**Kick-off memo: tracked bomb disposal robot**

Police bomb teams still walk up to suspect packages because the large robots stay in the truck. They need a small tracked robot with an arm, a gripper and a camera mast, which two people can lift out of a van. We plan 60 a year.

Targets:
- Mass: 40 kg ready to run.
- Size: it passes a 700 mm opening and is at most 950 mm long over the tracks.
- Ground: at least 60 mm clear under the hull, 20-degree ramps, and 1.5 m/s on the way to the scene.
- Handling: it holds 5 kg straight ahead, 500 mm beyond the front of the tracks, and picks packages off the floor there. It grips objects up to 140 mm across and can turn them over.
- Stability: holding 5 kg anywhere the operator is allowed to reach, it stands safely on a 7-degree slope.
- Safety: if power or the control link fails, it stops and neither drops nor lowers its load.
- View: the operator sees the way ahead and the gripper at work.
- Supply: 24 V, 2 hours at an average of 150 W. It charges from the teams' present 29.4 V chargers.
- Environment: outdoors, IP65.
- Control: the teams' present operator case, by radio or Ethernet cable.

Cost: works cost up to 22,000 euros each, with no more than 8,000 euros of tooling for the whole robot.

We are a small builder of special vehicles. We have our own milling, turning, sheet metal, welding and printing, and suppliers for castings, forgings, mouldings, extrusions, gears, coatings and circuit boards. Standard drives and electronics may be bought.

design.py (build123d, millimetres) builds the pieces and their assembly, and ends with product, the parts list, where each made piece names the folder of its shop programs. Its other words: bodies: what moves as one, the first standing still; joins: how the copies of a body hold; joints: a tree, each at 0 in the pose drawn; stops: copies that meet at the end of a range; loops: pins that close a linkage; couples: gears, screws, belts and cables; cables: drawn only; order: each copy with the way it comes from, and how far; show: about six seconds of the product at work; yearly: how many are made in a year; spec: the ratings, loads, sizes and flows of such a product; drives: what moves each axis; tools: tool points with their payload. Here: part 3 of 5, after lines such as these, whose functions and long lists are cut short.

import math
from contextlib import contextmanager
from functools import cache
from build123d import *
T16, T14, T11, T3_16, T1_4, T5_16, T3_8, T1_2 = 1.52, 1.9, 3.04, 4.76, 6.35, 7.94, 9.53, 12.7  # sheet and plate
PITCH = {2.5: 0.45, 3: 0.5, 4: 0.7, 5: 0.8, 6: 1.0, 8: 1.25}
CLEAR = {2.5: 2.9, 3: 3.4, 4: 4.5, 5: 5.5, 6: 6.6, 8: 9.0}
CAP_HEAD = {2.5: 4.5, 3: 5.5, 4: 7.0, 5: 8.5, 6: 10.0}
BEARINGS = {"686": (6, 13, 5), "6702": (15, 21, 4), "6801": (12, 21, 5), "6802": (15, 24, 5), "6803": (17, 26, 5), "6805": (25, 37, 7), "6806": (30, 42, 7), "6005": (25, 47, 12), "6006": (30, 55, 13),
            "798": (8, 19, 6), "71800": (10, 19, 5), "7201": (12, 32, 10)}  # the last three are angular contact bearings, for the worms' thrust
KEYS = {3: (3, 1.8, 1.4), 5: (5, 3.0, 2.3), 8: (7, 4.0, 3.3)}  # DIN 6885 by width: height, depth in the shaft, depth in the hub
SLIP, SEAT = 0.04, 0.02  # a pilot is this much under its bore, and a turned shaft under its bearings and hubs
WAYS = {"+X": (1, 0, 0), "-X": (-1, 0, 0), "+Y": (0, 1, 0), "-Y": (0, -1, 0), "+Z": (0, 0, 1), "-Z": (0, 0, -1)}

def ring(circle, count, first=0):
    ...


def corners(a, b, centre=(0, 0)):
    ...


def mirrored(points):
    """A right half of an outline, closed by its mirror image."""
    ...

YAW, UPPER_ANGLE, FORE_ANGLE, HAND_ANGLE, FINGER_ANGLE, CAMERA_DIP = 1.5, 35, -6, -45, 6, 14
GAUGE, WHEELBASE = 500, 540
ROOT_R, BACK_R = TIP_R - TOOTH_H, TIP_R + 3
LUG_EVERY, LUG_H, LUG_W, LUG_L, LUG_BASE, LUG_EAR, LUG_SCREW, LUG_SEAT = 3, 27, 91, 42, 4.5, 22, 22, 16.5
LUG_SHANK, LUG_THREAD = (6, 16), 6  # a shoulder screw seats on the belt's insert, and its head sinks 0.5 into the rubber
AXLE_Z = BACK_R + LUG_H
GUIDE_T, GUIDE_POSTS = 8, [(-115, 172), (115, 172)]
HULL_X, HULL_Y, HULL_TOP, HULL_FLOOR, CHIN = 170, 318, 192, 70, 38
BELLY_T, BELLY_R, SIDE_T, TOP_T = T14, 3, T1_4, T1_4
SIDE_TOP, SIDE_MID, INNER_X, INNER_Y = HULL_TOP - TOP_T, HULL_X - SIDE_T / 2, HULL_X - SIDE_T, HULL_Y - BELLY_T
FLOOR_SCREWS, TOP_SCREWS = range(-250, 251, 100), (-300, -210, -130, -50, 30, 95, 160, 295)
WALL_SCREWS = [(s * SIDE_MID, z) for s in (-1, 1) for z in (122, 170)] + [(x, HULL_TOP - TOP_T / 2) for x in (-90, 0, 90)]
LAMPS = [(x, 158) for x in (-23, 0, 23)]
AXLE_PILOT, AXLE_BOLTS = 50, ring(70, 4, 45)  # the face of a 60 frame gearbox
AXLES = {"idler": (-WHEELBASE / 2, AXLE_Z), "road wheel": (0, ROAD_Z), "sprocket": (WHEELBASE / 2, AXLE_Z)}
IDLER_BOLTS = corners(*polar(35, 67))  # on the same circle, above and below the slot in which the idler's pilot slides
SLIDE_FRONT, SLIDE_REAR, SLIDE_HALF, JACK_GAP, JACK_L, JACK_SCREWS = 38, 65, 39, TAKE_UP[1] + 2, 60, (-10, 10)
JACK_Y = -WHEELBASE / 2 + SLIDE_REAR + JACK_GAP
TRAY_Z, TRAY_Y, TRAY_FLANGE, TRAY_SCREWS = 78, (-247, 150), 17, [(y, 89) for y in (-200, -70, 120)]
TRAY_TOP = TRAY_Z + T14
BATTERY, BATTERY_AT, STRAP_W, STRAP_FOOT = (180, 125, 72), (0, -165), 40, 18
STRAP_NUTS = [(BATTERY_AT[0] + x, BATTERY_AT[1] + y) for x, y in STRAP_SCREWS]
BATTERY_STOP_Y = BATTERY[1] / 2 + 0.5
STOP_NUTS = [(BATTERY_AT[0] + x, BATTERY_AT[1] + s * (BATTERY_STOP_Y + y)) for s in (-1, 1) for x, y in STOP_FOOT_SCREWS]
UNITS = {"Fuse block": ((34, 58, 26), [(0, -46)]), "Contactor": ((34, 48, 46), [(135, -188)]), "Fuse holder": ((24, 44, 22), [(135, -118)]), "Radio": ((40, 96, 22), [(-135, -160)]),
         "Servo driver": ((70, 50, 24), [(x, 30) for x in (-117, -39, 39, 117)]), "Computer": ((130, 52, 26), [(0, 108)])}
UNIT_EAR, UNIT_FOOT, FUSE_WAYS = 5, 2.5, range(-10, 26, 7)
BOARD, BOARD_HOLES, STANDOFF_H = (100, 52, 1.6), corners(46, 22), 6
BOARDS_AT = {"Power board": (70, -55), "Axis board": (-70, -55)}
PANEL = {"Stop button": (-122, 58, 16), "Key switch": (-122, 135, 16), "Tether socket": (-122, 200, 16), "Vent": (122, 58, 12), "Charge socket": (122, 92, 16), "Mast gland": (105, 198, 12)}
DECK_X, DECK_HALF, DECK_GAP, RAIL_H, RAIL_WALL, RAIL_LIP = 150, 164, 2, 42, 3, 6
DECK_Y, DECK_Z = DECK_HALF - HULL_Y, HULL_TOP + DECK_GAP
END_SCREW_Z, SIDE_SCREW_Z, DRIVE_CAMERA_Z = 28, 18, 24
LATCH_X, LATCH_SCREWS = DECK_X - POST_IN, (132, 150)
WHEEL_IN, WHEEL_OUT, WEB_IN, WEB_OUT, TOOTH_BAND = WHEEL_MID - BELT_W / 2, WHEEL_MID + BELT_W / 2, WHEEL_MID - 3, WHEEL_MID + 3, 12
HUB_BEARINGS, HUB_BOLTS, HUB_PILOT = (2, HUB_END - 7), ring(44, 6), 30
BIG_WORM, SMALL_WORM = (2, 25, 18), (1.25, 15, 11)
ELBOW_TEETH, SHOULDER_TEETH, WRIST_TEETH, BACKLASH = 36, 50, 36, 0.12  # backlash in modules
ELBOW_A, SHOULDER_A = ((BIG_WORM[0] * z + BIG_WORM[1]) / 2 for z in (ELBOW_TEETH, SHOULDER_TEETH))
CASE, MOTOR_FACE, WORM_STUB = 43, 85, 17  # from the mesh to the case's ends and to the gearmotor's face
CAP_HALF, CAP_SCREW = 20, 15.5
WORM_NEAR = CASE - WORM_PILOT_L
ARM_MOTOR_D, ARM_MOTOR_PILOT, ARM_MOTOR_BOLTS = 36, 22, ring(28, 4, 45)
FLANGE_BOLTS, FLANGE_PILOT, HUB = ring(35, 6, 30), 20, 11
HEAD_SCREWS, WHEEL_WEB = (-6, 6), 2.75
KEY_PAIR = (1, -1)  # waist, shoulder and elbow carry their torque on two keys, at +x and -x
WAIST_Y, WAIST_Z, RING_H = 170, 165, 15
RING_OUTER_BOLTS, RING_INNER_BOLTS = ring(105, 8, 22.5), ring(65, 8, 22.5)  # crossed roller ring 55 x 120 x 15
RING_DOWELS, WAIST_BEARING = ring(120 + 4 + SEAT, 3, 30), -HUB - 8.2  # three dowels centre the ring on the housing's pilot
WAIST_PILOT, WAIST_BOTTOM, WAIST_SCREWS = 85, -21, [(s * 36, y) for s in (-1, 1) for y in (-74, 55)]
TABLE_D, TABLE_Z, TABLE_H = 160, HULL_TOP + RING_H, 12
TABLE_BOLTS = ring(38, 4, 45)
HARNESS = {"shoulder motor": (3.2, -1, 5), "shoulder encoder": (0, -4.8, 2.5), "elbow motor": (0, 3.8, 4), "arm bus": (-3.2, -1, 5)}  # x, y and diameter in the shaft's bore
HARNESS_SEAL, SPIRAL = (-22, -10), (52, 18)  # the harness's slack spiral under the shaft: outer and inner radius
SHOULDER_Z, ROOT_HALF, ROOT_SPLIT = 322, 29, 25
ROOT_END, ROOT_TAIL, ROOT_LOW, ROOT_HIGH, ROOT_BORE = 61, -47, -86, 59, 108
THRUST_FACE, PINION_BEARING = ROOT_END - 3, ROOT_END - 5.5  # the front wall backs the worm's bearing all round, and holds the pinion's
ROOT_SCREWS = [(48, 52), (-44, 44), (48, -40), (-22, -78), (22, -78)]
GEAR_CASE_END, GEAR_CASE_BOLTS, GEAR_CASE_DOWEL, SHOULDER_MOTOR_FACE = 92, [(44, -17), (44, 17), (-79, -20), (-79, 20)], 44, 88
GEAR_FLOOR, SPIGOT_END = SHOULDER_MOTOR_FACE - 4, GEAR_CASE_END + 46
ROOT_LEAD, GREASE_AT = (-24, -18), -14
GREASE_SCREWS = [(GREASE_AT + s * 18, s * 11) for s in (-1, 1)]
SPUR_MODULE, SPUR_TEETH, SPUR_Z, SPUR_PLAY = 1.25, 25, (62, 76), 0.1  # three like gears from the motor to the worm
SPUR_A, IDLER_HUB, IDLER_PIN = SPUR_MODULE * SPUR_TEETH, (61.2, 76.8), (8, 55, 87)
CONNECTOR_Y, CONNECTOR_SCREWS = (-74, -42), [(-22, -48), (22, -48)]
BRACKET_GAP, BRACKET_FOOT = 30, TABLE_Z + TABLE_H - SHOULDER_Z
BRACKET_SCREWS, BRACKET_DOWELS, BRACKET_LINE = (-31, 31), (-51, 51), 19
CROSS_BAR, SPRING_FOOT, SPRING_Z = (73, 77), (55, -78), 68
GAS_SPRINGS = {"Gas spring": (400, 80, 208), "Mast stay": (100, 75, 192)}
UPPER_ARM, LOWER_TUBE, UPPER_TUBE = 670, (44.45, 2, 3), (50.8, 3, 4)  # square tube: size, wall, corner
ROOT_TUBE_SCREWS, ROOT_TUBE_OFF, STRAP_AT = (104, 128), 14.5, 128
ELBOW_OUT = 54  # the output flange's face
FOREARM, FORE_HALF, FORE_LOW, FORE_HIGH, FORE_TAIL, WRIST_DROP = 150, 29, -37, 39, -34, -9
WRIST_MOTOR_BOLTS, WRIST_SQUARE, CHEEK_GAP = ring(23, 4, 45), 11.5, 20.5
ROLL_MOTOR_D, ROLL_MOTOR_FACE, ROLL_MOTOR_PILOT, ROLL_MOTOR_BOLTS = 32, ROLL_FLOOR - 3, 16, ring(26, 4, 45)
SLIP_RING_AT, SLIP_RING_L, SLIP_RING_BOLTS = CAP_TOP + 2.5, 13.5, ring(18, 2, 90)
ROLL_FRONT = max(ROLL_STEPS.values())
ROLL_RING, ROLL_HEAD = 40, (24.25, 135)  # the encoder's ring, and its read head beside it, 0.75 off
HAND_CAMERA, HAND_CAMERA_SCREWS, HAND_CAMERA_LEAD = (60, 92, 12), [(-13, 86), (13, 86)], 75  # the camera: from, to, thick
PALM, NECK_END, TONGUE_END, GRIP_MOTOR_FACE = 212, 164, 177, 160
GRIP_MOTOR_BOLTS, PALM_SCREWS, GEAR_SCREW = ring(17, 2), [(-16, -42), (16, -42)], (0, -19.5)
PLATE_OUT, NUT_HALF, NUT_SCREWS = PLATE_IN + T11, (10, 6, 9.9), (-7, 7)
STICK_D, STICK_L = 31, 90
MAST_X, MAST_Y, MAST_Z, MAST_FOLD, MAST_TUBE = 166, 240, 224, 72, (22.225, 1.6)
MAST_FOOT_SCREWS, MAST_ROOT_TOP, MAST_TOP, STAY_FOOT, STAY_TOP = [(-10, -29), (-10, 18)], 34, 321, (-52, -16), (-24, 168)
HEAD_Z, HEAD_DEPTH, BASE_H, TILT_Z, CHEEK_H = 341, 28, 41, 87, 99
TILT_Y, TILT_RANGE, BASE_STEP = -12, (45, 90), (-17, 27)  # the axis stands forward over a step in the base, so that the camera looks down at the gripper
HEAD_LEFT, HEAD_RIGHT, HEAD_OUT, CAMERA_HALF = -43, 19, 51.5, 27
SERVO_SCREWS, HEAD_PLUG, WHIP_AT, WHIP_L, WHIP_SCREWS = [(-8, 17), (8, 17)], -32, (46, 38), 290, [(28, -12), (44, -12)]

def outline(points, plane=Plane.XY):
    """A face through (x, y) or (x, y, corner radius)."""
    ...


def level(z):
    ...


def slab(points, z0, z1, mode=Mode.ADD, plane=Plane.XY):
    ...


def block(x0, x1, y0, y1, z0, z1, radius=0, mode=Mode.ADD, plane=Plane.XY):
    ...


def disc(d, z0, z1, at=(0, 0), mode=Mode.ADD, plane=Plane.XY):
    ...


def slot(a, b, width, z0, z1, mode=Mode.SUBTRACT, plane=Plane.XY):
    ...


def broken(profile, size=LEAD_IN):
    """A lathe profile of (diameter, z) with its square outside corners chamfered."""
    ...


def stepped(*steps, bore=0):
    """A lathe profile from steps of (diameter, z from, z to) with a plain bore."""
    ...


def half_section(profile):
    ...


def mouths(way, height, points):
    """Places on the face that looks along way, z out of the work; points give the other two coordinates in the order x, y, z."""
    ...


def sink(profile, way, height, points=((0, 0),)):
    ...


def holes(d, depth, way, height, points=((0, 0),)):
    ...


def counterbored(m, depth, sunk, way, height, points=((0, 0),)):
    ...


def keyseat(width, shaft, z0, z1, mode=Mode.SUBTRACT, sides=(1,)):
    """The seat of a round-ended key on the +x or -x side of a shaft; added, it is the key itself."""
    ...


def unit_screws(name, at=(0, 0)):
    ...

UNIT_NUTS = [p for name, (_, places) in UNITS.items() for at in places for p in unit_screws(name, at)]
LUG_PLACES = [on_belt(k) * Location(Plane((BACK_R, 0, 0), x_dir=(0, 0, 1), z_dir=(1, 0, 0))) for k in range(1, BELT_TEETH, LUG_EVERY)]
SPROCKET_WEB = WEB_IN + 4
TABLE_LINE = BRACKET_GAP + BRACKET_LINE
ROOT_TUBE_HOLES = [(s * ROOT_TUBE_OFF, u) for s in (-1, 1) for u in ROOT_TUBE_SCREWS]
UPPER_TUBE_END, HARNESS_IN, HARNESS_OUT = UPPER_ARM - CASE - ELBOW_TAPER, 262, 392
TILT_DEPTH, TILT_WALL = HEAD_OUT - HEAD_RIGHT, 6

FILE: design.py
# ================================================================ boards
def bare_board():
    block(-BOARD[0] / 2, BOARD[0] / 2, -BOARD[1] / 2, BOARD[1] / 2, 0, BOARD[2])
    holes(3.2, BOARD[2], "-Z", 0, BOARD_HOLES)


@cache
def make_power_board():
    with BuildPart() as part:
        bare_board()
    return part.part


@cache
def make_axis_board():
    with BuildPart() as part:
        bare_board()
    return part.part


# ================================================================ bought parts
def hex_socket(flats, z0, z1):
    slab(ring(flats / math.cos(math.pi / 6), 6), z0, z1, Mode.SUBTRACT)


@cache
def make_screw(standard, m, length):
    head = {"ISO4762": lambda: [(CAP_HEAD[m], 0), (CAP_HEAD[m], 0.9 * m), (0.9 * CAP_HEAD[m], m), (0, m)],
            "ISO7380": lambda: [(1.9 * m, 0), (1.9 * m, 0.1 * m), (1.6 * m, 0.34 * m), (0.9 * m, 0.55 * m), (0, 0.55 * m)],
            "ISO10642": lambda: [(2.24 * m, 0), (0, 0)], "ISO4026": lambda: [(0, 0)], "ISO4017": lambda: [(0, 0)]}[standard]()
    with BuildPart() as part:
        revolve(half_section([(0, -length), (m, -length), (m, -0.62 * m * (standard == "ISO10642")), *head]), Axis.Z)
        if standard == "ISO4017":
            slab(ring(1.6 * m / math.cos(math.pi / 6), 6), 0, 0.7 * m)
        else:
            hex_socket(m * {"ISO4762": 0.8, "ISO4026": 0.5}.get(standard, 0.62), head[-1][1] - 0.4 * m, head[-1][1])
    return part.part


@cache
def make_lug_screw():
    d, length = LUG_SHANK
    with BuildPart() as part:
        revolve(half_section(broken(stepped((5, -length - LUG_THREAD, -length), (d, -length, 0), (10, 0, 3)), 0.1)), Axis.Z)
        hex_socket(3, 1, 3)
    return part.part


@cache
def make_round(*steps, bore=0):
    with BuildPart() as part:
        revolve(half_section(stepped(*steps, bore=bore)), Axis.Z)
    return part.part


@cache
def make_nut(m, flats, height, dome=0):
    with BuildPart() as part:
        slab(ring(flats / math.cos(math.pi / 6), 6), 0, height)
        if dome:
            revolve(half_section([(0, height), (9.5, height), (9.5, dome - 4), (7, dome - 1.3), (3, dome), (0, dome)]), Axis.Z)
        holes(m, 7.2 if dome else height, "-Z", 0)
    return part.part


@cache
def make_race(size, inner):
    d, outside, width = BEARINGS[size]
    split = round(d + 0.32 * (outside - d), 1)
    with BuildPart() as part:
        revolve(half_section(broken(stepped((split, 0, width), bore=d) if inner else stepped((outside, 0, width), bore=split + 0.2), 0.2)), Axis.Z)
    return part.part


@cache
def make_key(width, length):
    with BuildPart() as part:
        keyseat(width, 2 * KEYS[width][1], -length / 2, length / 2, Mode.ADD)
    return part.part


@cache
def make_circlip(groove, outside, thick, gap):
    with BuildPart() as part:
        revolve(half_section(stepped((outside, 0, thick), bore=groove)), Axis.Z)
        block(0, outside, -gap / 2, gap / 2, 0, thick, mode=Mode.SUBTRACT)
    return part.part


# name: body diameter, length, pilot, its height, bolts, their thread, shaft; the face is at z = 0, the shaft on +z
MOTORS = {"Track motor": (60, 152, AXLE_PILOT, 3, AXLE_BOLTS, 5, 14), "Waist motor": (ARM_MOTOR_D, 115, ARM_MOTOR_PILOT, 2, ARM_MOTOR_BOLTS, 3, 10),
          "Shoulder motor": (ARM_MOTOR_D, 150, ARM_MOTOR_PILOT, 2, ARM_MOTOR_BOLTS, 3, 10), "Elbow motor": (ARM_MOTOR_D, 125, ARM_MOTOR_PILOT, 2, ARM_MOTOR_BOLTS, 3, 10),
          "Wrist motor": (28, 104, 14, 2, WRIST_MOTOR_BOLTS, 3, 8),
          "Roll motor": (ROLL_MOTOR_D, 97, ROLL_MOTOR_PILOT, 2, ROLL_MOTOR_BOLTS, 3, 8),  # three stages 39 long, motor 42, brake 16
          "Gripper motor": (22, 92, 0, 0, GRIP_MOTOR_BOLTS, 2.5, 8)}  # thrust bearings and seal 12 long, two stages 26, motor 47, encoder 7


def shaft_socket(d, high, way):
    sink([(d + 0.1, 0), (d + 0.1, -high - 3.98), (d + 1.6, -high - 3.98), (d + 1.6, -high - 6)], way, high)


@cache
def make_gearmotor(name):
    d, length, pilot, high, bolts, m, shaft = MOTORS[name]
    with BuildPart() as part:
        revolve(half_section(stepped((d - 3, -length, 8 - length), (d - 1, 8 - length, -0.42 * length), (d, -0.42 * length, 0), *[(pilot, 0, high)] * bool(pilot))), Axis.Z)
        if name == "Track motor":
            block(-d / 2, d / 2, -d / 2, d / 2, -14, 0, 3)
        shaft_socket(shaft, high, "+Z")
        holes(m, 2.4 * m, "+Z", 0, bolts)
    return part.part


@cache
def make_motor_shaft(d, length, key=0, key_from=0, tang=0):
    with BuildPart() as part:
        revolve(half_section(stepped((d + 1.5, -6, -4), (d, -4, length))), Axis.Z)
        if key:
            keyseat(key, d, key_from, length - 2, Mode.ADD)
        if tang:
            block(-d / 2 + 0.4, d / 2 - 0.4, -1.5, 1.5, length, length + tang)
    return part.part


@cache
def make_servo():
    """Its shaft points to -z."""
    with BuildPart() as part:
        block(-12, 12, -9, 22, 0, 21, 2)
        shaft_socket(6, 0, "-Z")
        counterbored(3, 21, 3, "+Z", 21, SERVO_SCREWS)
    return part.part


@cache
def make_slewing_ring(inner):
    with BuildPart() as part:
        if inner:
            revolve(half_section(stepped((82, 0, 4), (86, 4, 11), (82, 11, RING_H), bore=55)), Axis.Z)
            holes(5, RING_H, "+Z", RING_H, RING_INNER_BOLTS)
        else:
            revolve(half_section([(82.2, 0), (120, 0), (120, RING_H), (82.2, RING_H), (82.2, 11.02), (86.1, 11.02), (86.1, 3.98), (82.2, 3.98)]), Axis.Z)
            counterbored(5, RING_H, 5.4, "+Z", RING_H, RING_OUTER_BOLTS)
    return part.part


@cache
def make_read_head():
    with BuildPart() as part:
        block(-3.5, 3.5, -8.8, 8.8, 0, 4.5, 2)
        counterbored(2.5, 4.5, 2.5, "+Z", 4.5, [(0, y) for y in HEAD_SCREWS])
    return part.part


@cache
def make_harness_seal():
    with BuildPart() as part:
        disc(15, *HARNESS_SEAL)
        for x, y, d in HARNESS.values():
            disc(d, *HARNESS_SEAL, (x, y), Mode.SUBTRACT)
    return part.part


@cache
def make_arm_connector():
    """In the shoulder bracket's coordinates. Its lower end is the plug on the waist's leads, which frees the arm."""
    with BuildPart() as part:
        block(-14, 14, *CONNECTOR_Y, 8, 23, 3)
        slot(*CONNECTOR_SCREWS, 8, 8, 11, Mode.ADD)
        holes(CLEAR[3], 3, "+Z", 11, CONNECTOR_SCREWS)
    return part.part


@cache
def make_o_ring(inside, cord):
    with BuildPart() as part:
        Torus((inside + cord) / 2, cord / 2)
    return part.part


@cache
def make_spring_tube(d, length, rod, eye):
    """A gas spring's pressure tube along +x, its eye about z."""
    with BuildPart() as part:
        revolve(outline([(9, 0), (9, 4.5), (17, 4.5), (21, d / 2), (length - 10, d / 2), (length, rod / 2 + 1.5), (length, rod / 2 + 0.05), (22, rod / 2 + 0.05), (22, 0)]), Axis.X)
        slot((0, 0), (4, 0), eye + 7, -5, 5, Mode.ADD)
        holes(eye + 0.05, 10, "+Z", 5)
    return part.part


@cache
def make_spring_rod(length, rod, eye):
    with BuildPart() as part:
        disc(rod, -length, -6, plane=Plane.YZ)
        slot((0, 0), (-4, 0), eye + 7, -5, 5, Mode.ADD)
        holes(eye + 0.05, 10, "+Z", 5)
    return part.part


HOOK_Z = DECK_Z + 14


@cache
def make_toggle_latch():
    """y is the height above the floor, z stands off the hull's front."""
    with BuildPart() as part:
        block(-10.5, 10.5, 118, 168, 0, 10, 2)
        slot((-9, 116), (9, 116), 10, 4, 14, Mode.ADD)
        disc(5, -18, 18, (163, 5), plane=Plane.YZ)
        with BuildSketch(level(3.5)):
            add(outline(mirrored([(19, 161), (18, 196, 10), (12, HOOK_Z + 3, 4)])))
            add(outline(mirrored([(16, 161), (15, 195.5, 7), (10, HOOK_Z, 1.5)])), mode=Mode.SUBTRACT)
        extrude(amount=3)
        counterbored(4, 10, 7.5, "+Z", 10, [(0, y) for y in LATCH_SCREWS])
    return part.part


@cache
def make_latch_hook():
    with BuildPart() as part:
        slab([(HOOK_Z - 2.8, -3), (DECK_Z + 37, -3), (DECK_Z + 37, 0), (HOOK_Z, 0), (HOOK_Z, 7), (HOOK_Z + 2, 8), (HOOK_Z + 2, 10), (HOOK_Z - 2.8, 10)], -7.5, 7.5, plane=Plane.YZ)
        holes(CLEAR[4], 3, "+Z", 0, [(0, DECK_Z + END_SCREW_Z)])
    return part.part


@cache
def make_drive_camera():
    with BuildPart() as part:
        block(-15, 15, RAIL_WALL, RAIL_LIP, 11.3, 37.7)
        block(-15, 15, RAIL_LIP, RAIL_LIP + 4, 0.5, RAIL_H)
        disc(14, -RAIL_WALL, 16, (0, DRIVE_CAMERA_Z), plane=Plane.XZ)
        holes(12, 1.5, "+Y", RAIL_LIP + 4, [(0, DRIVE_CAMERA_Z)])
        holes(3, 6, "-Y", RAIL_WALL, [(x, DRIVE_CAMERA_Z) for x in (-11.5, 11.5)])
    return part.part


@cache
def make_hand_camera():
    """Looks along the hand; in the roll housing's coordinates."""
    top, end, thick = HAND_CAMERA
    with BuildPart() as part:
        block(-18, 18, top, end, ROLL_FRONT, ROLL_FRONT + thick, 3, plane=Plane.XZ)
        holes(8, 1.5, "+Z", end, [(0, -ROLL_FRONT - thick / 2)])
        counterbored(3, thick, 5, "-Y", -ROLL_FRONT - thick, HAND_CAMERA_SCREWS)
    return part.part


CAMERA_X, CAMERA_FRONT = (HEAD_LEFT + HEAD_RIGHT) / 2, -68


@cache
def make_zoom_camera():
    """Its tilt axis is x; it looks along -y."""
    half, side = CAMERA_HALF, HEAD_RIGHT - CAMERA_X
    with BuildPart() as part:
        block(-half, half, -half, half, -30, -CAMERA_FRONT, 7, plane=Plane.XZ)
        chamfer(part.faces().sort_by(Axis.Y)[0].edges(), 2.5)
        disc(40, -CAMERA_FRONT, 5 - CAMERA_FRONT, plane=Plane.XZ)
        holes(30, 5, "-Y", CAMERA_FRONT - 5)
        disc(7, half, half + 5, (0, 19))  # breather
        disc(8, -side, -half, plane=Plane.YZ)
        disc(6 - SEAT, -side - 6, -side, plane=Plane.YZ)
        disc(8.8, half, side + TILT_WALL - 1, plane=Plane.YZ)
        block(side + 1, side + TILT_WALL, -5, 5, -1.55, 1.55, mode=Mode.SUBTRACT)
    return part.part


@cache
def make_unit(name):
    (w, d, h), _ = UNITS[name]
    with BuildPart() as part:
        block(-w / 2, w / 2, -d / 2 - 2 * UNIT_EAR, d / 2 + 2 * UNIT_EAR, 0, UNIT_FOOT, 3)
        block(-w / 2, w / 2, -d / 2, d / 2, UNIT_FOOT, h - 7, 2)
        block(4 - w / 2, w / 2 - 4, 2 - d / 2, 14 - d / 2, h - 7, h, 1)  # terminals and plugs
        for y in FUSE_WAYS if name == "Fuse block" else ():
            block(-5.5, 5.5, y - 2, y + 2, h - 7, h)  # blade fuses
        holes(CLEAR[3], UNIT_FOOT, "-Z", 0, unit_screws(name))
    return part.part


@cache
def make_battery():
    w, d, h = BATTERY
    with BuildPart() as part:
        block(-w / 2, w / 2, -d / 2, d / 2, 0, h, 6)
        block(30, 54, d / 2 - 22, d / 2 - 6, h, h + 8, 2)  # keyed power plug
    return part.part


@cache
def make_key_switch():
    with BuildPart() as part:
        revolve(half_section(stepped((14, -34, -TOP_T), (16, -TOP_T, 0), (24, 0, 6), (14, 6, 26))), Axis.Z)
        block(-19, 19, -3, 3, 26, 42, 2.5)
    return part.part


@cache
def make_slip_ring():
    with BuildPart() as part:
        revolve(half_section(stepped((24, 0, 3.5), (12.5, 3.5, SLIP_RING_L))), Axis.Z)
        holes(8.1, 6, "+Z", SLIP_RING_L)
        holes(3, 3.5, "-Z", 0, SLIP_RING_BOLTS)
    return part.part


@cache
def make_clamp_knob():
    with BuildPart() as part:
        revolve(half_section(stepped((6, -27.7, -21.2), (8, -21.2, 0), (12, 0, 14), (18, 14, 22), (40, 22, 34))), Axis.Z)
        holes(14, 12, "+Z", 34, ring(48, 6))
    return part.part


@cache
def make_whip():
    with BuildPart() as part:
        revolve(half_section([(8, 0), (11, 0), (11, 16), (5, 30), (3, 60), (2, WHIP_L), (0, WHIP_L), (0, 8), (8, 8)]), Axis.Z)
    return part.part


@cache
def make_dummy_charge():
    step = STICK_D - 0.3
    with BuildPart() as part:
        for at in [(0, 0), *ring(2 * step, 6)]:
            disc(STICK_D + 0.6, -STICK_L / 2, STICK_L / 2, at)
        holes(20, STICK_L, "+Z", STICK_L / 2, [(0, 0), *ring(2 * step, 6)])
    return part.part


# ================================================================ parts list
AL, SHEET, HARD_AL, STEEL, BRONZE = "aluminium 6061-T6", "aluminium 5052-H32", "aluminium 7075-T6", "alloy steel 42CrMo4", "phosphor bronze"
BLACK, SILVER, BRIGHT, DARK_STEEL = "#1b1c1f anodised aluminium", "aluminium", "stainless steel", "blackened steel"
MADE = {(AL, BLACK): ["Left hull side", "Right hull side", "Hull top", "Slide block", "Jack block", "Deck keeper", "Deck toe", "Sprocket", "Bearing carrier", "Guide post", "Waist housing", "Waist motor mount", "Turntable",
                      "Shoulder spacer", "Shoulder housing", "Shoulder cover", "Gear case", "Lower tube", "Upper tube", "Tube plug", "Tube collar",
                      "Elbow adapter", "Elbow housing", "Bearing cup", "Elbow cover", "Elbow lid", "Elbow front", "Elbow hatch", "Forearm", "Forearm lid", "Wrist motor plate", "Wrist housing",
                      "Wrist cover", "Wrist spacer", "Roll cap", "Roll housing", "Roll cover", "Mast foot", "Mast root", "Mast tube", "Stay lug", "Mast neck", "Head base", "Head lid",
                      "Head cheek", "Tilt housing", "Tilt lid"],
        (AL, SILVER): ["Deck post", "Deck top", "Tube strap", "Worm cap", "Hub cap", "Grease cover", "Elbow stop"], ("aluminium 6063-T6", SILVER): ["Front rail", "Rear rail", "Side rail"],
        (AL, "#e4e6ea paint"): ["Camera housing", "Camera back"], (SHEET, BLACK): ["Belly"], (SHEET, SILVER): ["Tray", "Battery strap", "Battery stop", "Antenna bracket"],
        (HARD_AL, BLACK): ["Axle", "Shoulder bracket", "Cross bar", "Spring post", "Wrist cheek", "Gripper spindle", "Palm plate", "Finger crank", "Finger link", "Finger plate", "Finger jaw"],
        (STEEL, DARK_STEEL): ["Joint worm", "Shoulder worm", "Wrist worm", "Coupling sleeve", "Waist shaft", "Shoulder shaft", "Elbow shaft", "Wrist shaft", "Roll gear", "Roll pinion",
                              "Shoulder gear", "Shoulder pinion", "Idler gear"],
        (BRONZE, "bronze"): ["Yoke nut"], ("stainless steel 304", BRIGHT): ["Yoke"], ("stainless steel 303", BRIGHT): ["Pivot pin"],
        ("acetal (POM)", "black plastic"): ["Idler", "Road wheel", "Track guide"], ("rubber NR", "#222324 rubber"): ["Track lug"], ("rubber NBR", "#2d6670 rubber"): ["Finger pad"],
        ("foam", "black foam"): ["Deck gasket", "Battery pad"], ("FR4", "green"): ["Power board", "Axis board"]}
PIECES = {name: {"folder": name.lower().replace(" ", "_"), "material": material, "finish": finish} for (material, finish), names in MADE.items() for name in names}


def thread(male, d, pitch, start, end):
    return {"male": male, "d": d, "pitch": pitch, "from": list(start), "to": list(end)}


def female(m, depth, places):
    return [thread(False, m, PITCH[m], at.position, (at * Pos(0, 0, -depth)).position) for at in places]


def buy(name, sold_as, finish=BRIGHT, material=None, grams=None, **words):
    PIECES[name] = {"bought": sold_as, "finish": finish, **({"material": material} if material else {}), **({"grams": grams} if grams else {}), **words}


for name, sold_as, grams in [
        ("Track motor", "brushless planetary geared motor 24 V 250 W, 14.3 N m at 150 rpm (20:1), Hall encoder, spring brake 40 N m at its output", 1850),
        ("Waist motor", "DC planetary geared motor 24 V 40 W, 2.5 N m at 120 rpm (25:1), with encoder and suppression, spring brake 4 N m at its output", 460),
        ("Shoulder motor", "brushless planetary geared motor 24 V 100 W, 8.6 N m at 83 rpm (36:1), Hall encoder, spring brake 14 N m at its output", 720),
        ("Elbow motor", "brushless planetary geared motor 24 V 70 W, 5.5 N m at 90 rpm (33:1), Hall encoder, spring brake 10 N m at its output", 580),
        ("Wrist motor", "DC planetary geared motor 24 V 40 W, 2.5 N m at 120 rpm (50:1), with encoder and suppression, spring brake 4 N m at its output", 290),
        ("Roll motor", "DC planetary geared motor 24 V 20 W, 5.5 N m at 20 rpm (246:1), with suppression, spring brake 10 N m at its output", 340),
        ("Gripper motor", "DC lead screw geared motor 24 V 20 W, 0.85 N m at 150 rpm (40:1), Tr8 x 1.5, with thrust bearing, shaft seal, encoder and suppression", 170)]:
    _, _, _, _, bolts, m, d = MOTORS[name]
    buy(name, sold_as, "dark grey paint", "steel", grams, threads=female(m, 2.4 * m, mouths("+Z", 0, bolts)))
    buy(name + " shaft", sold_as, "steel", "steel")
SCREW_L, SCREW_LEAD = PALM + 9 - GRIP_MOTOR_FACE, 1.5
PIECES["Gripper motor shaft"]["threads"] = [thread(True, 8, SCREW_LEAD, (0, 0, 2), (0, 0, SCREW_L))]
PIECES["Yoke nut"]["threads"] = [thread(False, 8, SCREW_LEAD, (0, NUT_HALF[1], 0), (0, -NUT_HALF[1], 0))]
buy("Head servo", "worm geared DC servo motor 24 V 5 W, 1 N m, with absolute encoder and suppression", "black plastic", "aluminium", 38)
buy("Head servo shaft", PIECES["Head servo"]["bought"], "steel", "steel")
buy("Slewing ring", "sealed crossed roller bearing RU85, 55 x 120 x 15", DARK_STEEL, "steel", 620)

buy("Slewing ring inner", PIECES["Slewing ring"]["bought"], DARK_STEEL, "steel", 360, threads=female(5, RING_H, mouths("+Z", RING_H, RING_INNER_BOLTS)))
buy("Track belt", "endless toothed belt ATN20, 20 mm pitch, 75 x 1800, aramid cord, with M5 inserts and a 13 wide guide rib", "#202122 rubber", "TPU", 1200,
    threads=female(5, BACK_R - ROOT_R, [at * Pos(x, 0, 0) for at in LUG_PLACES for x in (-LUG_SCREW, LUG_SCREW)]))
buy("Lug screw", "low-head shoulder screw 6 x 16, M5 x 6, thread lock", BRIGHT, "stainless steel A2", 6,
    threads=[thread(True, 5, PITCH[5], (0, 0, -LUG_SHANK[1]), (0, 0, -LUG_SHANK[1] - LUG_THREAD))])
# Flank pressure to DIN 3996 at the rated torques: elbow 380, shoulder 380, wrist 430 MPa, of the 520 that the rims bear
for name, size in [("Joint wheel", "module 2, 36 teeth, bore 25"), ("Shoulder wheel", "module 2, 50 teeth, bore 30"), ("Wrist wheel", "module 1.25, 36 teeth, bore 15")]:
    buy(name, f"throated worm wheel, {size}, single start, right hand, CuSn12Ni rim on a keyed steel hub", "bronze", BRONZE)
buy("Idler gear pin", "ISO8734 8x32")
buy("Idler gear bush", "PTFE-lined plain bush ISO 3547, 8 x 10 x 15", "bronze", "bronze", 3)
buy("Ring dowel", "ISO2338 4x12")
buy("Gear case dowel", "ISO2338 5x16")
buy("Roll dowel", "ISO2338 3x12")
buy("Roll seal", "ORING 46x2", "black rubber", "rubber NBR")
buy("Tilt seal", "V-ring shaft seal for a 9 shaft", "black rubber", "rubber NBR")
buy("Mast pin", "ball lock pin 6 x 35", BRIGHT, "stainless steel", 16)
buy("Arm connector", "keyed hybrid socket with its latched plug, 8 ways 10 A and 28 signal ways, IP67", "black plastic", "PBT", 40)
for name, grams in [("Gas spring", 130), ("Mast stay", 55)]:
    sold_as = "gas spring {} N, {} stroke, {} between its eyes".format(*GAS_SPRINGS[name])
    buy(name, sold_as, "black paint", "steel", grams)
    buy(name + " rod", sold_as, "chrome" if name == "Mast stay" else DARK_STEEL, "steel", grams // 3)
for name, size in [("Encoder ring", "25 x 46"), ("Shoulder encoder ring", "48 x 57"), ("Wrist encoder ring", "26 x 31"), ("Roll encoder ring", f"30 x {ROLL_RING}")]:
    buy(name, f"magnet ring {size} for an absolute encoder", DARK_STEEL, "steel")
buy("Encoder head", "absolute magnetic encoder read head 5 V", "black plastic", "PBT", 3)
buy("Shaft seal", "radial shaft seal 32 x 47 x 7", "black rubber", "rubber NBR", 9)
buy("Grommet", "rubber grommet for a 17 hole", "black rubber", "rubber EPDM")
buy("Guide washer", "large washer ISO 7093 M6, 6.4 x 18 x 1.6", BRIGHT, "stainless steel")
buy("Wedge washer", "wedge-locking washer M6, 6.5 x 10.8 x 1.8", BRIGHT, "stainless steel")
buy("Shaft plug", "push-in plug for a 16 bore", "black rubber", "rubber EPDM")
buy("Toggle latch", "stainless toggle latch with a sprung wire bail", BRIGHT, "stainless steel", 45)
buy("Latch hook", "catch plate for a toggle latch", BRIGHT, "stainless steel", 10)
buy("Clinch nut", "CLINCH M4")
buy("Small clinch nut", "CLINCH M3")
buy("Standoff", "STANDOFF M3x6")
buy("Jack nut", "ISO4032 M5")
buy("Dome nut", "DIN1587 M6")
buy("Lamp nut", "ISO4035 M8x0.75")
buy("Bracket dowel", "ISO2338 5x16")
buy("Harness seal", "slit four-hole cable seal for a 14 bore", "black rubber", "rubber EPDM")
buy("Mast grommet", "rubber grommet for a 9 hole", "black rubber", "rubber EPDM")
buy("Cable bush", "rubber cable bush for a 9 hole", "black rubber", "rubber EPDM")
buy("Blanking plug", "rubber plug for a 9 hole", "black rubber", "rubber EPDM")
buy("Small grommet", "rubber grommet for a 6 hole", "black rubber", "rubber EPDM")
buy("Crank pin", "ISO2338 6x24")
buy("Pin clip", "DIN6799 5")
for d in (12, 25, 30):
    buy(f"Circlip {d}", f"circlip DIN 471 {d}", DARK_STEEL, "spring steel", flexible=True)
buy("Status lamp", "green LED panel lamp 24 V 20 mA, M8", "#c8f060 plastic", "PC", 4, threads=[thread(True, 8, 0.75, (0, 0, 0), (0, 0, -10))])
buy("Stop button", "mushroom emergency stop switch 24 V 5 A, IP65", "red plastic", "PA6", 35, threads=[thread(True, 16, 1.5, (0, 0, 0), (0, 0, -TOP_T))])
buy("Key switch", "key switch 24 V 5 A, IP65", "black plastic", "zinc", 45, threads=[thread(True, 16, 1.5, (0, 0, 0), (0, 0, -TOP_T))])
buy("Tether socket", "capped Ethernet socket for the tether, IP67", "black paint", "brass", 25, threads=[thread(True, 16, 1.5, (0, 0, 0), (0, 0, -TOP_T))])
buy("Charge socket", "capped keyed charging socket 30 V 10 A, IP67", "black paint", "brass", 20, threads=[thread(True, 16, 1.5, (0, 0, 0), (0, 0, -TOP_T))])
buy("Vent", "membrane vent M12", "black plastic", "PA6", 3, threads=[thread(True, 12, 1.5, (0, 0, 0), (0, 0, -TOP_T))])
buy("Mast gland", "GLAND M12", "black plastic")
buy("Battery", "lithium-ion battery 24 V 15.6 Ah with protection board and thermistor", "#2a4f9a plastic", "ABS", 2300)
for name, sold_as, finish, grams in [("Contactor", "DC contactor 50 A, coil 24 V 3 W", "black plastic", 130), ("Fuse holder", "three-way fuse holder with 40 A, 7.5 A and 3 A fuses", "black plastic", 45),
                                     ("Fuse block", "six-way blade fuse block 32 V 60 A with return bar and fuses", "black plastic", 70),
                                     ("Radio", "video and data radio 12 V 6 W, with an outside antenna", SILVER, 110), ("Servo driver", "brushless servo driver 24 V 25 A with brake output, RS-485", "#30343a paint", 130),
                                     ("Computer", "embedded computer 12 V 10 W with video encoder, inertial sensor and Ethernet switch", SILVER, 190)]:
    buy(name, sold_as, finish, "aluminium" if finish != "black plastic" else "PBT", grams)
buy("Drive camera", "sealed drive camera 12 V 1 W", "black paint", "aluminium", 25, threads=female(3, 6, mouths("-Y", RAIL_WALL, [(x, DRIVE_CAMERA_Z) for x in (-11.5, 11.5)])))
buy("Hand camera", "sealed gripper camera 12 V 1 W", "#3c3f46 paint", "aluminium", 28)
buy("Elbow camera", "camera module 12 V 1 W with sealed lens barrel", "#101216 plastic", "aluminium", 22)
buy("Elbow lamp", "sealed LED lamp 12 V 1 W", "#3a3d44 plastic", "aluminium", 9)
buy("Zoom camera", "sealed zoom camera 12 V 3 W with trunnions, zoom and focus by RS-485", "#c9ccd0 paint", "aluminium", 260)
buy("Zoom lens", PIECES["Zoom camera"]["bought"], "#0c0e14 plastic", "glass", 5)
buy("Slip ring", "capsule slip ring, 6 ways 2 A", "black plastic", "PBT", 8, threads=female(3, 3.5, mouths("-Z", 0, SLIP_RING_BOLTS)))
buy("Slip ring rotor", PIECES["Slip ring"]["bought"], "black plastic", "PBT", 2)
buy("Clamp knob", "star knob with an M6 shoulder screw", "black plastic", "steel", 40, threads=[thread(True, 6, 1, (0, 0, -21.2), (0, 0, -27.7))])
buy("Antenna socket", "50 ohm coaxial bulkhead socket", BRIGHT, "stainless steel", 10, threads=[thread(True, 8, 0.75, (0, 0, 0), (0, 0, 10))])
buy("Whip antenna", "whip antenna 50 ohm", "black paint", "spring steel", 18, threads=[thread(False, 8, 0.75, (0, 0, 0), (0, 0, 8))])
buy("Head plug", "keyed 16-way push-pull socket M12 x 1 with its plug, IP67", "#4a4c50 paint", "stainless steel", 20, threads=[thread(True, 12, 1, (0, 0, 0), (0, 0, -10))])
buy("Dummy charge", "bundle of seven dummy sticks", "#b98a6a paint", "card", 250, prop=True)


# ================================================================ where each copy stands, in the order of assembly
PLACES, BODIES, JOINS, ORDER = {}, {"hull": []}, [], [[]]
STANDARDS = {"Cap": "ISO4762", "Button": "ISO7380", "Bright": "ISO7380", "Bright cap": "ISO4762", "Countersunk": "ISO10642", "Set": "ISO4026", "Hexagon": "ISO4017"}
FLIP, ALONG = Rot(180, 0, 0), Location(Plane((0, 0, 0), x_dir=(0, 0, -1), z_dir=(1, 0, 0)))
SIDES = {"left": -1, "right": 1}


def point(frame, *p):
    return [round(v, 3) for v in (frame * Pos(*p or (0, 0, 0))).position]


def heading(frame, way):
    return [round(v, 6) + 0 for v in (frame * Pos(*WAYS[way])).position - frame.position]


def place(piece, body, at):
    PLACES.setdefault(piece, []).append(at)
    BODIES.setdefault(body, []).append(name := f"{piece}-{len(PLACES[piece])}")
    return name


def step(names, frame=None, way="+Z", travel=60, **words):
    ORDER[-1].append({"put": names, **({"from": heading(frame, way), "travel": travel} if frame else {}), **words})


def put(piece, body, at, way=None, travel=60, **words):
    """One copy, which comes from that side of its own coordinates."""
    step([name := place(piece, body, at)], at if way else None, way, travel, **words)
    return name


def put_all(piece, body, places, way="+Z", travel=30):
    """Copies that don't touch: one step for each direction."""
    names, ways = [place(piece, body, at) for at in places], [heading(at, way) for at in places]
    for k, direction in enumerate(ways):
        if direction not in ways[:k]:
            step([n for n, w in zip(names, ways) if w == direction], places[k], way, travel)
    return names


def join(first, others, kind):
    JOINS.extend([first, other, kind] for other in ([others] if isinstance(others, str) else others))


@contextmanager
def group(name, frame=None, way="+Z", travel=60, **words):
    """Built aside, then brought in from that side or along a path."""
    ORDER.append([])
    yield
    steps = ORDER.pop()
    ORDER[-1].append({"group": name, "steps": steps})
    step(["@" + name], frame, way, travel, **words)


def screws_at(kind, m, length, body, places, lock="thread lock"):
    name = f"{kind} screw M{m}x{length}, {lock}"
    buy(name, f"{STANDARDS[kind]} M{m}x{length}", BRIGHT if "Bright" in kind else "#26272a paint", "stainless steel A2")
    return put_all(name, body, places, "+Z", length + 4)


def screws(kind, m, length, body, frame, way, height, points=((0, 0),), lock="thread lock"):
    return screws_at(kind, m, length, body, [frame * at for at in mouths(way, height, points)], lock)


def pair(fixed, moving, frame, way, travel):
    """The two parts of a bought unit, each as (piece, body, place)."""
    step(names := [place(*fixed), place(*moving)], frame, way, travel)
    return names


def bearing(size, housing, shaft, at, way, travel=40):
    """Its outer ring is on the body housing, its inner ring on the body shaft."""
    d, outside, width = BEARINGS[size]
    own = {"6702": 2, "6006": 80, "6806": 17, "798": 5, "71800": 4, "7201": 26}.get(size)
    kind = {"7201": "sealed angular contact", "798": "angular contact", "71800": "angular contact"}.get(size, "sealed")
    for part, share in (("outer", 1), ("inner", 0.45)):
        buy(f"Bearing {size} {part}", f"{kind} ball bearing {size}, {d} x {outside} x {width}" if own else f"BEARING {size}", "steel", own and "steel", own and round(own * share))
    return pair((f"Bearing {size} outer", housing, at), (f"Bearing {size} inner", shaft, at), at, way, travel)


def seated(bearings, housing, shaft, fit="glue"):
    """Outer rings are pressed into bored seats. Inner rings slide onto turned shafts with retaining compound, and are pressed onto ground ones."""
    join(housing, [outer for outer, _ in bearings], "press")
    join(shaft, [inner for _, inner in bearings], fit)


def floating(races, shaft, fit="glue"):
    """The inner ring is fast on its shaft, and the outer ring slides in its bore."""
    join(shaft, races[1], fit)


def key(width, length, shaft, body, at, z, deep=0):
    """Laid in from the side; deep in a housing it first comes that far along the shaft."""
    buy(name := f"Key {width}x{length}", f"parallel key DIN 6885 A {width} x {KEYS[width][0]} x {length}", "steel", "steel", round(width * KEYS[width][0] * length * 0.007, 1))
    at = at * Pos(shaft / 2 - KEYS[width][1], 0, z)
    if deep:
        put(name, body, at, path=[[v * far for v in heading(at, way)] for way, far in (("+X", KEYS[width][1] + 0.3), ("-Z", deep))])
    else:
        put(name, body, at, "+X", 12)


def key_pair(width, length, shaft, body, at, z, deep=0):
    for s in KEY_PAIR:
        key(width, length, shaft, body, at * Rot(0, 0, 90 - 90 * s), z, deep)


def circlip(d, body, at, way, shaft):
    join(put(f"Circlip {d}", body, at, way, 20), shaft, "snap")


def read_head(body, frame, radius, degrees, travel):
    at = frame * Rot(0, 0, degrees) * Pos(radius, 0)
    put("Encoder head", body, at, "+Z", travel)
    screws("Cap", 2.5, 6, body, at, "+Z", 2, [(0, y) for y in HEAD_SCREWS])


def worm_line(joint, distance, side, toward, teeth, wheel_angle):
    """A worm's line beside its wheel, the worm's own place in mesh, and its turns for one of the wheel."""
    line = joint * Location(Plane((0, side * distance, 0), x_dir=(0, -side, 0), z_dir=(toward, 0, 0)))
    ratio = teeth * toward * side
    return line, line * Rot(0, 0, ratio * (wheel_angle - 90 * side) % 360), ratio


def screw_in(worm, at, way, travel):
    ORDER[-1][-1].update({"from": heading(at, way), "travel": travel, "lead": round(math.pi * worm[0], 4), "at": point(at)})


def between(frame, a, b):
    """At a and at b, with x from a to b."""
    turn = Rot(0, 0, math.degrees(math.atan2(b[1] - a[1], b[0] - a[0])))
    return frame * Pos(*a) * turn, frame * Pos(*b) * turn


def pivot(body, at, path=None):
    put("Pivot pin", body, at, **({"path": path} if path else {"way": "+Z", "travel": 30}))
    put("Pin clip", body, at * Pos(0, 0, -PLATE_OUT - 0.8), "-X", 9)


# the frames of the links: x along the link, y above it, z to the left
WORLD = Location()
WAIST_AT = Pos(0, WAIST_Y, WAIST_Z) * Rot(0, 0, -90)
TABLE_AT = Pos(0, WAIST_Y, TABLE_Z) * Rot(0, 0, YAW - 90)
TURRET_AT = TABLE_AT * Location(Plane((0, 0, SHOULDER_Z - TABLE_Z), x_dir=(1, 0, 0), z_dir=(0, -1, 0)))
UPPER_AT = TURRET_AT * Rot(0, 0, UPPER_ANGLE)
TUBE_AT, ELBOW_AT = UPPER_AT * ALONG, UPPER_AT * Pos(UPPER_ARM, ELBOW_A)
OUTPUT_AT = ELBOW_AT * Rot(0, 0, FORE_ANGLE - UPPER_ANGLE)
FORE_AT = OUTPUT_AT * Pos(0, 0, ELBOW_OUT + FORE_HALF)
NOSE_AT = FORE_AT * Pos(FOREARM, WRIST_DROP)
HAND_AT = NOSE_AT * Rot(0, 0, HAND_ANGLE - FORE_ANGLE)
ROLL_AT = HAND_AT * Location(Plane((0, 0, 0), x_dir=(0, 0, 1), z_dir=(1, 0, 0)))
PALM_AT = ROLL_AT * Location(Plane((0, 0, PALM), x_dir=(1, 0, 0), z_dir=(0, -1, 0)))
MAST_AT, DECK_AT, FRONT_AT = Pos(MAST_X, MAST_Y, MAST_Z), Pos(0, DECK_Y, DECK_Z), Location(Plane.XZ.offset(HULL_Y))
HEAD_AT, ACROSS = MAST_AT * Pos(0, 0, HEAD_Z), Location(Plane.YZ)
CAMERA_AT = HEAD_AT * Pos(CAMERA_X, TILT_Y, TILT_Z) * Rot(CAMERA_DIP, 0, 0)
axle_at = lambda s, wheel: Location(Plane((s * HULL_X, *AXLES[wheel]), x_dir=(0, 1, 0), z_dir=(s, 0, 0)))

# ---------------------------------------------------------------- hull and running gear
belly = put("Belly", "hull", WORLD)
join(belly, put_all("Clinch nut", "hull", mouths("+Y", -INNER_Y, [(s * LATCH_X, z) for s in (-1, 1) for z in LATCH_SCREWS]), "+Z", 10), "press")
put_all("Status lamp", "hull", mouths("-Y", -HULL_Y, LAMPS), "+Z", 25)
put_all("Lamp nut", "hull", mouths("+Y", -INNER_Y, LAMPS), "+Z", 20)


def track_side(side, s):
    out, inward = ("+X", "-X") if s > 0 else ("-X", "+X")
    with group(f"{side} side", WORLD, out, 200):
        put(f"{side.capitalize()} hull side", "hull", Pos(s * SIDE_MID, 0, 0) * ACROSS)
        inside = axle_at(s, "idler") * Pos(0, 0, -SIDE_T) * FLIP
        put("Slide block", "hull", inside, "+Z", 20)
        put("Jack block", "hull", inside * Pos(SLIDE_REAR + JACK_GAP, 0), "+Z", 20)
        screws("Button", 4, 16, "hull", WORLD, out, s * HULL_X, [(JACK_Y + T1_2 / 2, AXLE_Z + z) for z in JACK_SCREWS])
        with group(f"{side} jack", inside, "+X", JACK_L):
            screws("Hexagon", 5, JACK_L, "hull", inside, "+X", SLIDE_REAR + JACK_L, [(0, T1_2 / 2)])
            put("Jack nut", "hull", inside * mouths("+X", SLIDE_REAR + JACK_GAP + T1_2, [(0, T1_2 / 2)])[0], "-Z", JACK_L)
        face = axle_at(s, "sprocket") * Pos(0, 0, -SIDE_T)
        pair(("Track motor", "hull", face), ("Track motor shaft", f"{side} sprocket", face), face, "-Z", 50)
        for wheel, kind, length, bolts in (("idler", "Bright cap", 20, IDLER_BOLTS), ("road wheel", "Cap", 12, AXLE_BOLTS), ("sprocket", "Cap", 20, AXLE_BOLTS)):
            at, body = axle_at(s, wheel), f"{side} {wheel}"
            with group(f"{body} hub", at, "+Z", 50):
                carrier = put("Bearing carrier", "hull", at)
                races = [bearing("6805", "hull", body, at * Pos(0, 0, z), way) for z, way in zip(HUB_BEARINGS, ("-Z", "+Z"))]
                axle = put("Axle", body, at, "+Z", 90)
                circlip(25, body, at * Pos(0, 0, HUB_BEARINGS[0] - 1.2), "-Z", axle)
                seated(races, carrier, axle)
            screws(kind, 5, length, "hull", at, "+Z", 6, bolts)
        put_all("Guide post", "hull", mouths(out, s * HULL_X, GUIDE_POSTS))
        screws("Button", 6, 16, "hull", WORLD, inward, s * INNER_X, GUIDE_POSTS)
        put("Track guide", "hull", Pos(s * GAUGE / 2, 0, 0) * ACROSS, "+Z" if s > 0 else "-Z", 60)
        put_all("Guide washer", "hull", mouths(out, s * (GAUGE + GUIDE_T) / 2, GUIDE_POSTS))
        screws("Button", 6, 12, "hull", WORLD, out, s * ((GAUGE + GUIDE_T) / 2 + 1.6), GUIDE_POSTS)
    screws("Button", 3, 10, "hull", WORLD, "-Z", HULL_FLOOR, [(s * SIDE_MID, y) for y in FLOOR_SCREWS])
    for way, y in (("-Y", -HULL_Y), ("+Y", HULL_Y)):
        screws("Button", 3, 8, "hull", WORLD, way, y, [p for p in WALL_SCREWS[:4] if p[0] * s > 0])


def board(name, body, at, holder):
    """On clinch standoffs in the sheet whose far face is z = 0."""
    join(holder, put_all("Standoff", body, [at * Pos(*p) for p in BOARD_HOLES], "-Z", 10), "press")
    put(name, body, at * Pos(0, 0, STANDOFF_H), "+Z", 30)
    screws("Button", 3, 6, body, at, "+Z", STANDOFF_H + BOARD[2], BOARD_HOLES)


track_side("left", -1)
with group("tray", WORLD, "+X", 340):
    tray = put("Tray", "hull", WORLD)
    for nuts in (("+X", T14 - INNER_X, TRAY_SCREWS), ("-X", INNER_X - T14, TRAY_SCREWS), ("-Z", TRAY_Z, STRAP_NUTS + STOP_NUTS)):
        join(tray, put_all("Clinch nut", "hull", mouths(*nuts), "+Z", 6), "press")
    join(tray, put_all("Small clinch nut", "hull", mouths("-Z", TRAY_Z, UNIT_NUTS), "+Z", 6), "press")
    for name, at in BOARDS_AT.items():
        board(name, "hull", Pos(*at, TRAY_Z), tray)
    for name, (_, places) in UNITS.items():
        put_all(name, "hull", [Pos(*at, TRAY_TOP) for at in places])
    screws("Button", 3, 8, "hull", WORLD, "+Z", TRAY_TOP + UNIT_FOOT, UNIT_NUTS)
    put_all("Battery stop", "hull", [Pos(*BATTERY_AT, TRAY_TOP) * Rot(0, 0, a) * Pos(0, BATTERY_STOP_Y) for a in (0, 180)])
    screws("Button", 4, 6, "hull", WORLD, "+Z", TRAY_TOP + T14, STOP_NUTS)
screws("Button", 4, 12, "hull", WORLD, "-X", -HULL_X, TRAY_SCREWS)
track_side("right", 1)
screws("Button", 4, 12, "hull", WORLD, "+X", HULL_X, TRAY_SCREWS)
for side, s in SIDES.items():
    for wheel in AXLES:
        put(wheel.capitalize(), f"{side} {wheel}", axle_at(s, wheel), "+Z", 90)
        cap_at = axle_at(s, wheel) * Pos(0, 0, SPROCKET_WEB if wheel == "sprocket" else WEB_OUT)
        put("Hub cap", f"{side} {wheel}", cap_at, "+Z", 20)
        screws("Button", 5, 12 if wheel == "sprocket" else 14, f"{side} {wheel}", cap_at, "+Z", T14, HUB_BOLTS)
BELTS = [Pos(s * GAUGE / 2, 0, AXLE_Z) * ACROSS for s in SIDES.values()]
for at in BELTS:
    put("Track belt", "hull", at, in_place="wound")  # worked over the wheels with the idler run back
put_all("Track lug", "hull", [belt * at for belt in BELTS for at in LUG_PLACES], "+Z", 35)
put_all("Lug screw", "hull", [belt * at * Pos(x, 0, LUG_SHANK[1]) for belt in BELTS for at in LUG_PLACES for x in (-LUG_SCREW, LUG_SCREW)])

# ---------------------------------------------------------------- waist
WAIST_LINE, WAIST_WORM_AT, WAIST_RATIO = worm_line(WAIST_AT, ELBOW_A, -1, 1, ELBOW_TEETH, YAW)


def joint_worm(joint, body, line, at, housing):
    """The worm of the waist and the elbow, in its two bearings, with its coupling."""
    worm = put("Joint worm", f"{joint} worm", at)
    screw_in(BIG_WORM, at, "+Z", 100)
    seated([bearing("7201", body, f"{joint} worm", line * Pos(0, 0, z), way) for z, way in ((-CASE, "-Z"), (WORM_NEAR - 10, "+Z"))], housing, worm, "press")
    key(3, 12, 10, f"{joint} worm", at, WORM_NEAR + 9)
    put("Coupling sleeve", f"{joint} worm", at * Pos(0, 0, WORM_NEAR + 0.5), "+Z", 30)


def joint_motor(name, joint, body, line, at):
    face = Pos(0, 0, MOTOR_FACE) * FLIP
    pair((name, body, line * face), (name + " shaft", f"{joint} worm", at * face), line, "+Z", 40)
    screws("Cap", 3, 40, body, line, "-Z", CASE + 8, ARM_MOTOR_BOLTS)


with group("hull top", WORLD, "+Z", 80):
    put("Hull top", "hull", Pos(0, 0, SIDE_TOP))
    ring_at = WAIST_AT * Pos(0, 0, HULL_TOP - WAIST_Z)
    join("Hull top-1", put_all("Ring dowel", "hull", [ring_at * Pos(*at, -TOP_T) for at in RING_DOWELS]), "press")
    pair(("Slewing ring", "hull", ring_at), ("Slewing ring inner", "turret", TABLE_AT * Pos(0, 0, -RING_H)), WORLD, "+Z", 30)
    screws("Cap", 5, 16, "hull", ring_at, "+Z", RING_H - 5.4, RING_OUTER_BOLTS)
    put("Mast foot", "hull", MAST_AT, "+Z", 20)
    screws("Cap", 6, 16, "hull", WORLD, "-Z", SIDE_TOP, [(MAST_X + x, MAST_Y + y) for x, y in MAST_FOOT_SCREWS])
    with group("waist drive", WORLD, "-Z", 60):
        housing, turned = put("Waist housing", "hull", WAIST_AT), WAIST_AT * Rot(0, 0, YAW)
        with group("waist shaft", WORLD, "+Z", 60):
            shaft = put("Waist shaft", "turret", turned)
            key_pair(8, 20, 25, "turret", turned, 0)
            put("Joint wheel", "turret", turned, "-Z", 45)
            circlip(25, "turret", turned * Pos(0, 0, -HUB - 1.2), "-Z", shaft)
            floating(bearing("6805", "hull", "turret", WAIST_AT * Pos(0, 0, WAIST_BEARING), "-Z", 20), shaft)
        join(put("Encoder ring", "turret", turned * Pos(0, 0, WAIST_BOTTOM - 4), "-Z", 15), shaft, "glue")
        read_head("hull", WAIST_AT * Pos(0, 0, WAIST_BOTTOM) * FLIP, 27.5, -90, 15)
        joint_worm("waist", "hull", WAIST_LINE, WAIST_WORM_AT, housing)
        put("Worm cap", "hull", WAIST_LINE * FLIP * Pos(0, 0, CASE), "+Z", 15)
        screws("Countersunk", 3, 10, "hull", WAIST_LINE, "-Z", -CASE - T3_16, corners(CAP_SCREW, CAP_SCREW))
        with group("waist motor", WAIST_LINE, "+Z", 50):
            put("Waist motor mount", "hull", WAIST_LINE * Pos(0, 0, CASE))
            joint_motor("Waist motor", "waist", "hull", WAIST_LINE, WAIST_WORM_AT)
        screws("Cap", 3, 12, "hull", WAIST_LINE, "+Z", CASE + 7, corners(CAP_SCREW, CAP_SCREW))
    screws("Cap", 5, 16, "hull", ring_at, "+Z", 0, WAIST_SCREWS)
    for name, (x, y, _) in PANEL.items():
        put(name, "hull", Pos(x, y, HULL_TOP), "+Z", 45)
screws("Button", 3, 12, "hull", WORLD, "+Z", HULL_TOP, [(s * SIDE_MID, y) for s in (-1, 1) for y in TOP_SCREWS])
for way, y in (("-Y", -HULL_Y), ("+Y", HULL_Y)):
    screws("Button", 3, 8, "hull", WORLD, way, y, WALL_SCREWS[4:])
join(put("Harness seal", "turret", TABLE_AT, "+Z", 30), "Waist shaft-1", "press")
table = put("Turntable", "turret", TABLE_AT, "+Z", 30)
screws("Cap", 5, 16, "turret", TABLE_AT, "+Z", TABLE_H - 5.5, RING_INNER_BOLTS + TABLE_BOLTS)
join(table, put_all("Bracket dowel", "turret", [TABLE_AT * Pos(x, s * TABLE_LINE, TABLE_H - 9) for x in BRACKET_DOWELS for s in (-1, 1)]), "press")

# ---------------------------------------------------------------- shoulder and upper arm
SHOULDER_LINE, SHOULDER_WORM_AT, SHOULDER_RATIO = worm_line(UPPER_AT, SHOULDER_A, -1, 1, SHOULDER_TEETH, 90 - UPPER_ANGLE)
WORM_TURN = SHOULDER_RATIO * (180 - UPPER_ANGLE) % 360
IDLER_GEAR_AT, MOTOR_GEAR_AT = (TUBE_AT * Pos(0, y) * Rot(0, 0, 270 + 180 / SPUR_TEETH + s * WORM_TURN) for y, s in ((-SPUR_A, -1), (0, 1)))
TURRET_SIDES = {"left": TURRET_AT, "right": TURRET_AT * Rot(0, 180, 0)}
with group("shoulder", WORLD, "+Z", 40):
    housing, fixed = put("Shoulder housing", "upper arm", UPPER_AT), TURRET_AT * Rot(0, 0, 90)
    thrust = bearing("7201", "upper arm", "shoulder worm", SHOULDER_LINE * Pos(0, 0, THRUST_FACE - 10), "-Z", 115)  # down the worm's bore, before the wheel is in its way
    races = [bearing("6006", "upper arm", "turret", UPPER_AT * Pos(0, 0, -26), "+Z", 60)]
    read_head("upper arm", UPPER_AT * Pos(0, 0, -12), 33, 90, 45)
    with group("shoulder shaft", UPPER_AT, "+Z", 90):
        shaft = put("Shoulder shaft", "turret", fixed)
        key_pair(8, 25, 30, "turret", fixed, 0)
        wheel = put("Shoulder wheel", "turret", fixed, "+Z", 70)
        join(put("Shoulder encoder ring", "turret", fixed * Pos(0, 0, -11), "-Z", 45), wheel, "glue")
    with group("shoulder cover", UPPER_AT, "+Z", 50):
        cover = put("Shoulder cover", "upper arm", UPPER_AT)
        races.append(bearing("6006", "upper arm", "turret", UPPER_AT * Pos(0, 0, 13), "-Z"))
    seated(races[:1], housing, shaft)
    seated(races[1:], cover, shaft)
    screws("Countersunk", 4, 10, "upper arm", UPPER_AT, "+Z", ROOT_HALF, ROOT_SCREWS)
    worm = put("Shoulder worm", "shoulder worm", SHOULDER_WORM_AT)
    screw_in(BIG_WORM, SHOULDER_WORM_AT, "-Z", 130)
    seated([thrust], housing, worm, "press")
    floating(bearing("7201", "upper arm", "shoulder worm", SHOULDER_LINE * Pos(0, 0, ROOT_TAIL), "-Z"), worm, "press")  # the cap takes up its play
    key(3, 12, 10, "shoulder worm", SHOULDER_WORM_AT, ROOT_END + 6)
    put("Worm cap", "upper arm", SHOULDER_LINE * FLIP * Pos(0, 0, -ROOT_TAIL), "+Z", 15)
    screws("Countersunk", 3, 10, "upper arm", SHOULDER_LINE, "-Z", ROOT_TAIL - T3_16, corners(CAP_SCREW, CAP_SCREW))
    put("Grease cover", "upper arm", UPPER_AT * Pos(GREASE_AT, ROOT_LOW - T11) * Rot(90, 0, 0), "+Z", 15)
    screws("Countersunk", 3, 8, "upper arm", UPPER_AT, "-Y", ROOT_LOW - T11, GREASE_SCREWS)
    join(put("Small grommet", "upper arm", UPPER_AT * mouths("+Y", ROOT_HIGH, [ROOT_LEAD])[0], "+Z", 10), housing, "press")
    join(put("Shoulder gear", "shoulder worm", SHOULDER_WORM_AT, "+Z", 25), worm, "glue")  # gear and pinion are keyed, with retaining compound
    with group("gear case", TUBE_AT, "+Z", 40):
        case = put("Gear case", "upper arm", TUBE_AT)
        face = Pos(0, 0, SHOULDER_MOTOR_FACE) * FLIP
        pair(("Shoulder motor", "upper arm", TUBE_AT * face), ("Shoulder motor shaft", "shoulder motor", MOTOR_GEAR_AT * face), TUBE_AT, "+Z", 80)
        screws("Countersunk", 3, 10, "upper arm", TUBE_AT, "-Z", GEAR_FLOOR, ARM_MOTOR_BOLTS)
        join(pinion := put("Shoulder pinion", "shoulder motor", MOTOR_GEAR_AT, "-Z", 30), "Shoulder motor shaft-1", "glue")
        floating(bearing("6803", "upper arm", "shoulder motor", TUBE_AT * Pos(0, 0, PINION_BEARING), "-Z", 15), pinion)
        join(put("Gear case dowel", "upper arm", TUBE_AT * Pos(0, GEAR_CASE_DOWEL, ROOT_END - 8), "-Z", 15), case, "press")
        join(put("Idler gear pin", "upper arm", TUBE_AT * Pos(0, -SPUR_A, IDLER_PIN[1]), "-Z", 35), case, "press")
        with group("idler gear", TUBE_AT, "-Z", 35):
            join(put("Idler gear", "idler gear", IDLER_GEAR_AT), put("Idler gear bush", "idler gear", IDLER_GEAR_AT * Pos(0, 0, IDLER_HUB[0] + 0.3), "-Z", 20), "glue")
    screws("Cap", 5, 30, "upper arm", TUBE_AT, "+Z", GEAR_CASE_END - 10, [(z, y) for y, z in GEAR_CASE_BOLTS])
    put("Cross bar", "upper arm", UPPER_AT * Pos(*CROSS_BAR), "+Z", 110)
    screws("Set", 5, 5, "upper arm", TUBE_AT, "+Y", CROSS_BAR[1] + 13 - SLIP / 2, [(0, CROSS_BAR[0])])
    tube, half = put("Lower tube", "upper arm", TUBE_AT, "+Z", 160), LOWER_TUBE[0] / 2
    screws("Button", 4, 8, "upper arm", TUBE_AT, "+Y", half, ROOT_TUBE_HOLES)
    screws("Button", 4, 8, "upper arm", TUBE_AT, "-Y", -half, [p for p in ROOT_TUBE_HOLES if p[1] != STRAP_AT])
    put("Tube strap", "upper arm", TUBE_AT * mouths("-Y", -half, [(0, STRAP_AT)])[0], "+Z", 10)
    screws("Bright", 4, 10, "upper arm", TUBE_AT, "-Y", -half - T14, [p for p in ROOT_TUBE_HOLES if p[1] == STRAP_AT])
    join(put("Grommet", "upper arm", TUBE_AT * mouths("+Y", half, [(0, HARNESS_IN)])[0], "+Z", 10), tube, "press")
    for (side, at), s in zip(TURRET_SIDES.items(), (1, -1)):
        put("Shoulder spacer", "turret", at * Pos(0, 0, 26), "+Z", 30)
        key_pair(8, 16, 28, "turret", fixed, s * 39)
        with group(f"{side} bracket", at, "+Z", 40):
            put("Shoulder bracket", "turret", at * Pos(0, 0, BRACKET_GAP))
            put("Spring post", "turret", at * Pos(s * SPRING_FOOT[0], SPRING_FOOT[1]), "+Z", 20)
            screws("Countersunk", 8, 20, "turret", at, "-Z", BRACKET_GAP, [(s * SPRING_FOOT[0], SPRING_FOOT[1])])
        join(put("Shaft plug", "turret", at * Pos(0, 0, 48), "+Z", 15), shaft, "press")
# These four come out each time the arm is taken off, so washers lock them
ARM_SCREWS = [(x, s * TABLE_LINE) for x in BRACKET_SCREWS for s in (-1, 1)]
put_all("Wedge washer", "turret", [TABLE_AT * at for at in mouths("+Z", TABLE_H + 10, ARM_SCREWS)], "+Z", 20)
screws("Cap", 6, 20, "turret", TABLE_AT, "+Z", TABLE_H + 10 + 1.8, ARM_SCREWS, "wedge lock")
CONNECTOR_AT = TURRET_SIDES["right"] * Pos(0, 0, BRACKET_GAP)
put("Arm connector", "turret", CONNECTOR_AT, "+Z", 20)
screws("Button", 3, 10, "turret", CONNECTOR_AT, "+Z", 11, CONNECTOR_SCREWS)
BAR_AT = tuple(Vector(CROSS_BAR).rotate(Axis.Z, UPPER_ANGLE))[:2]
SPRINGS_AT = {side: between(TURRET_AT * Pos(0, 0, -s * (SPRING_Z + 0.2)), SPRING_FOOT, BAR_AT) for side, s in SIDES.items()}
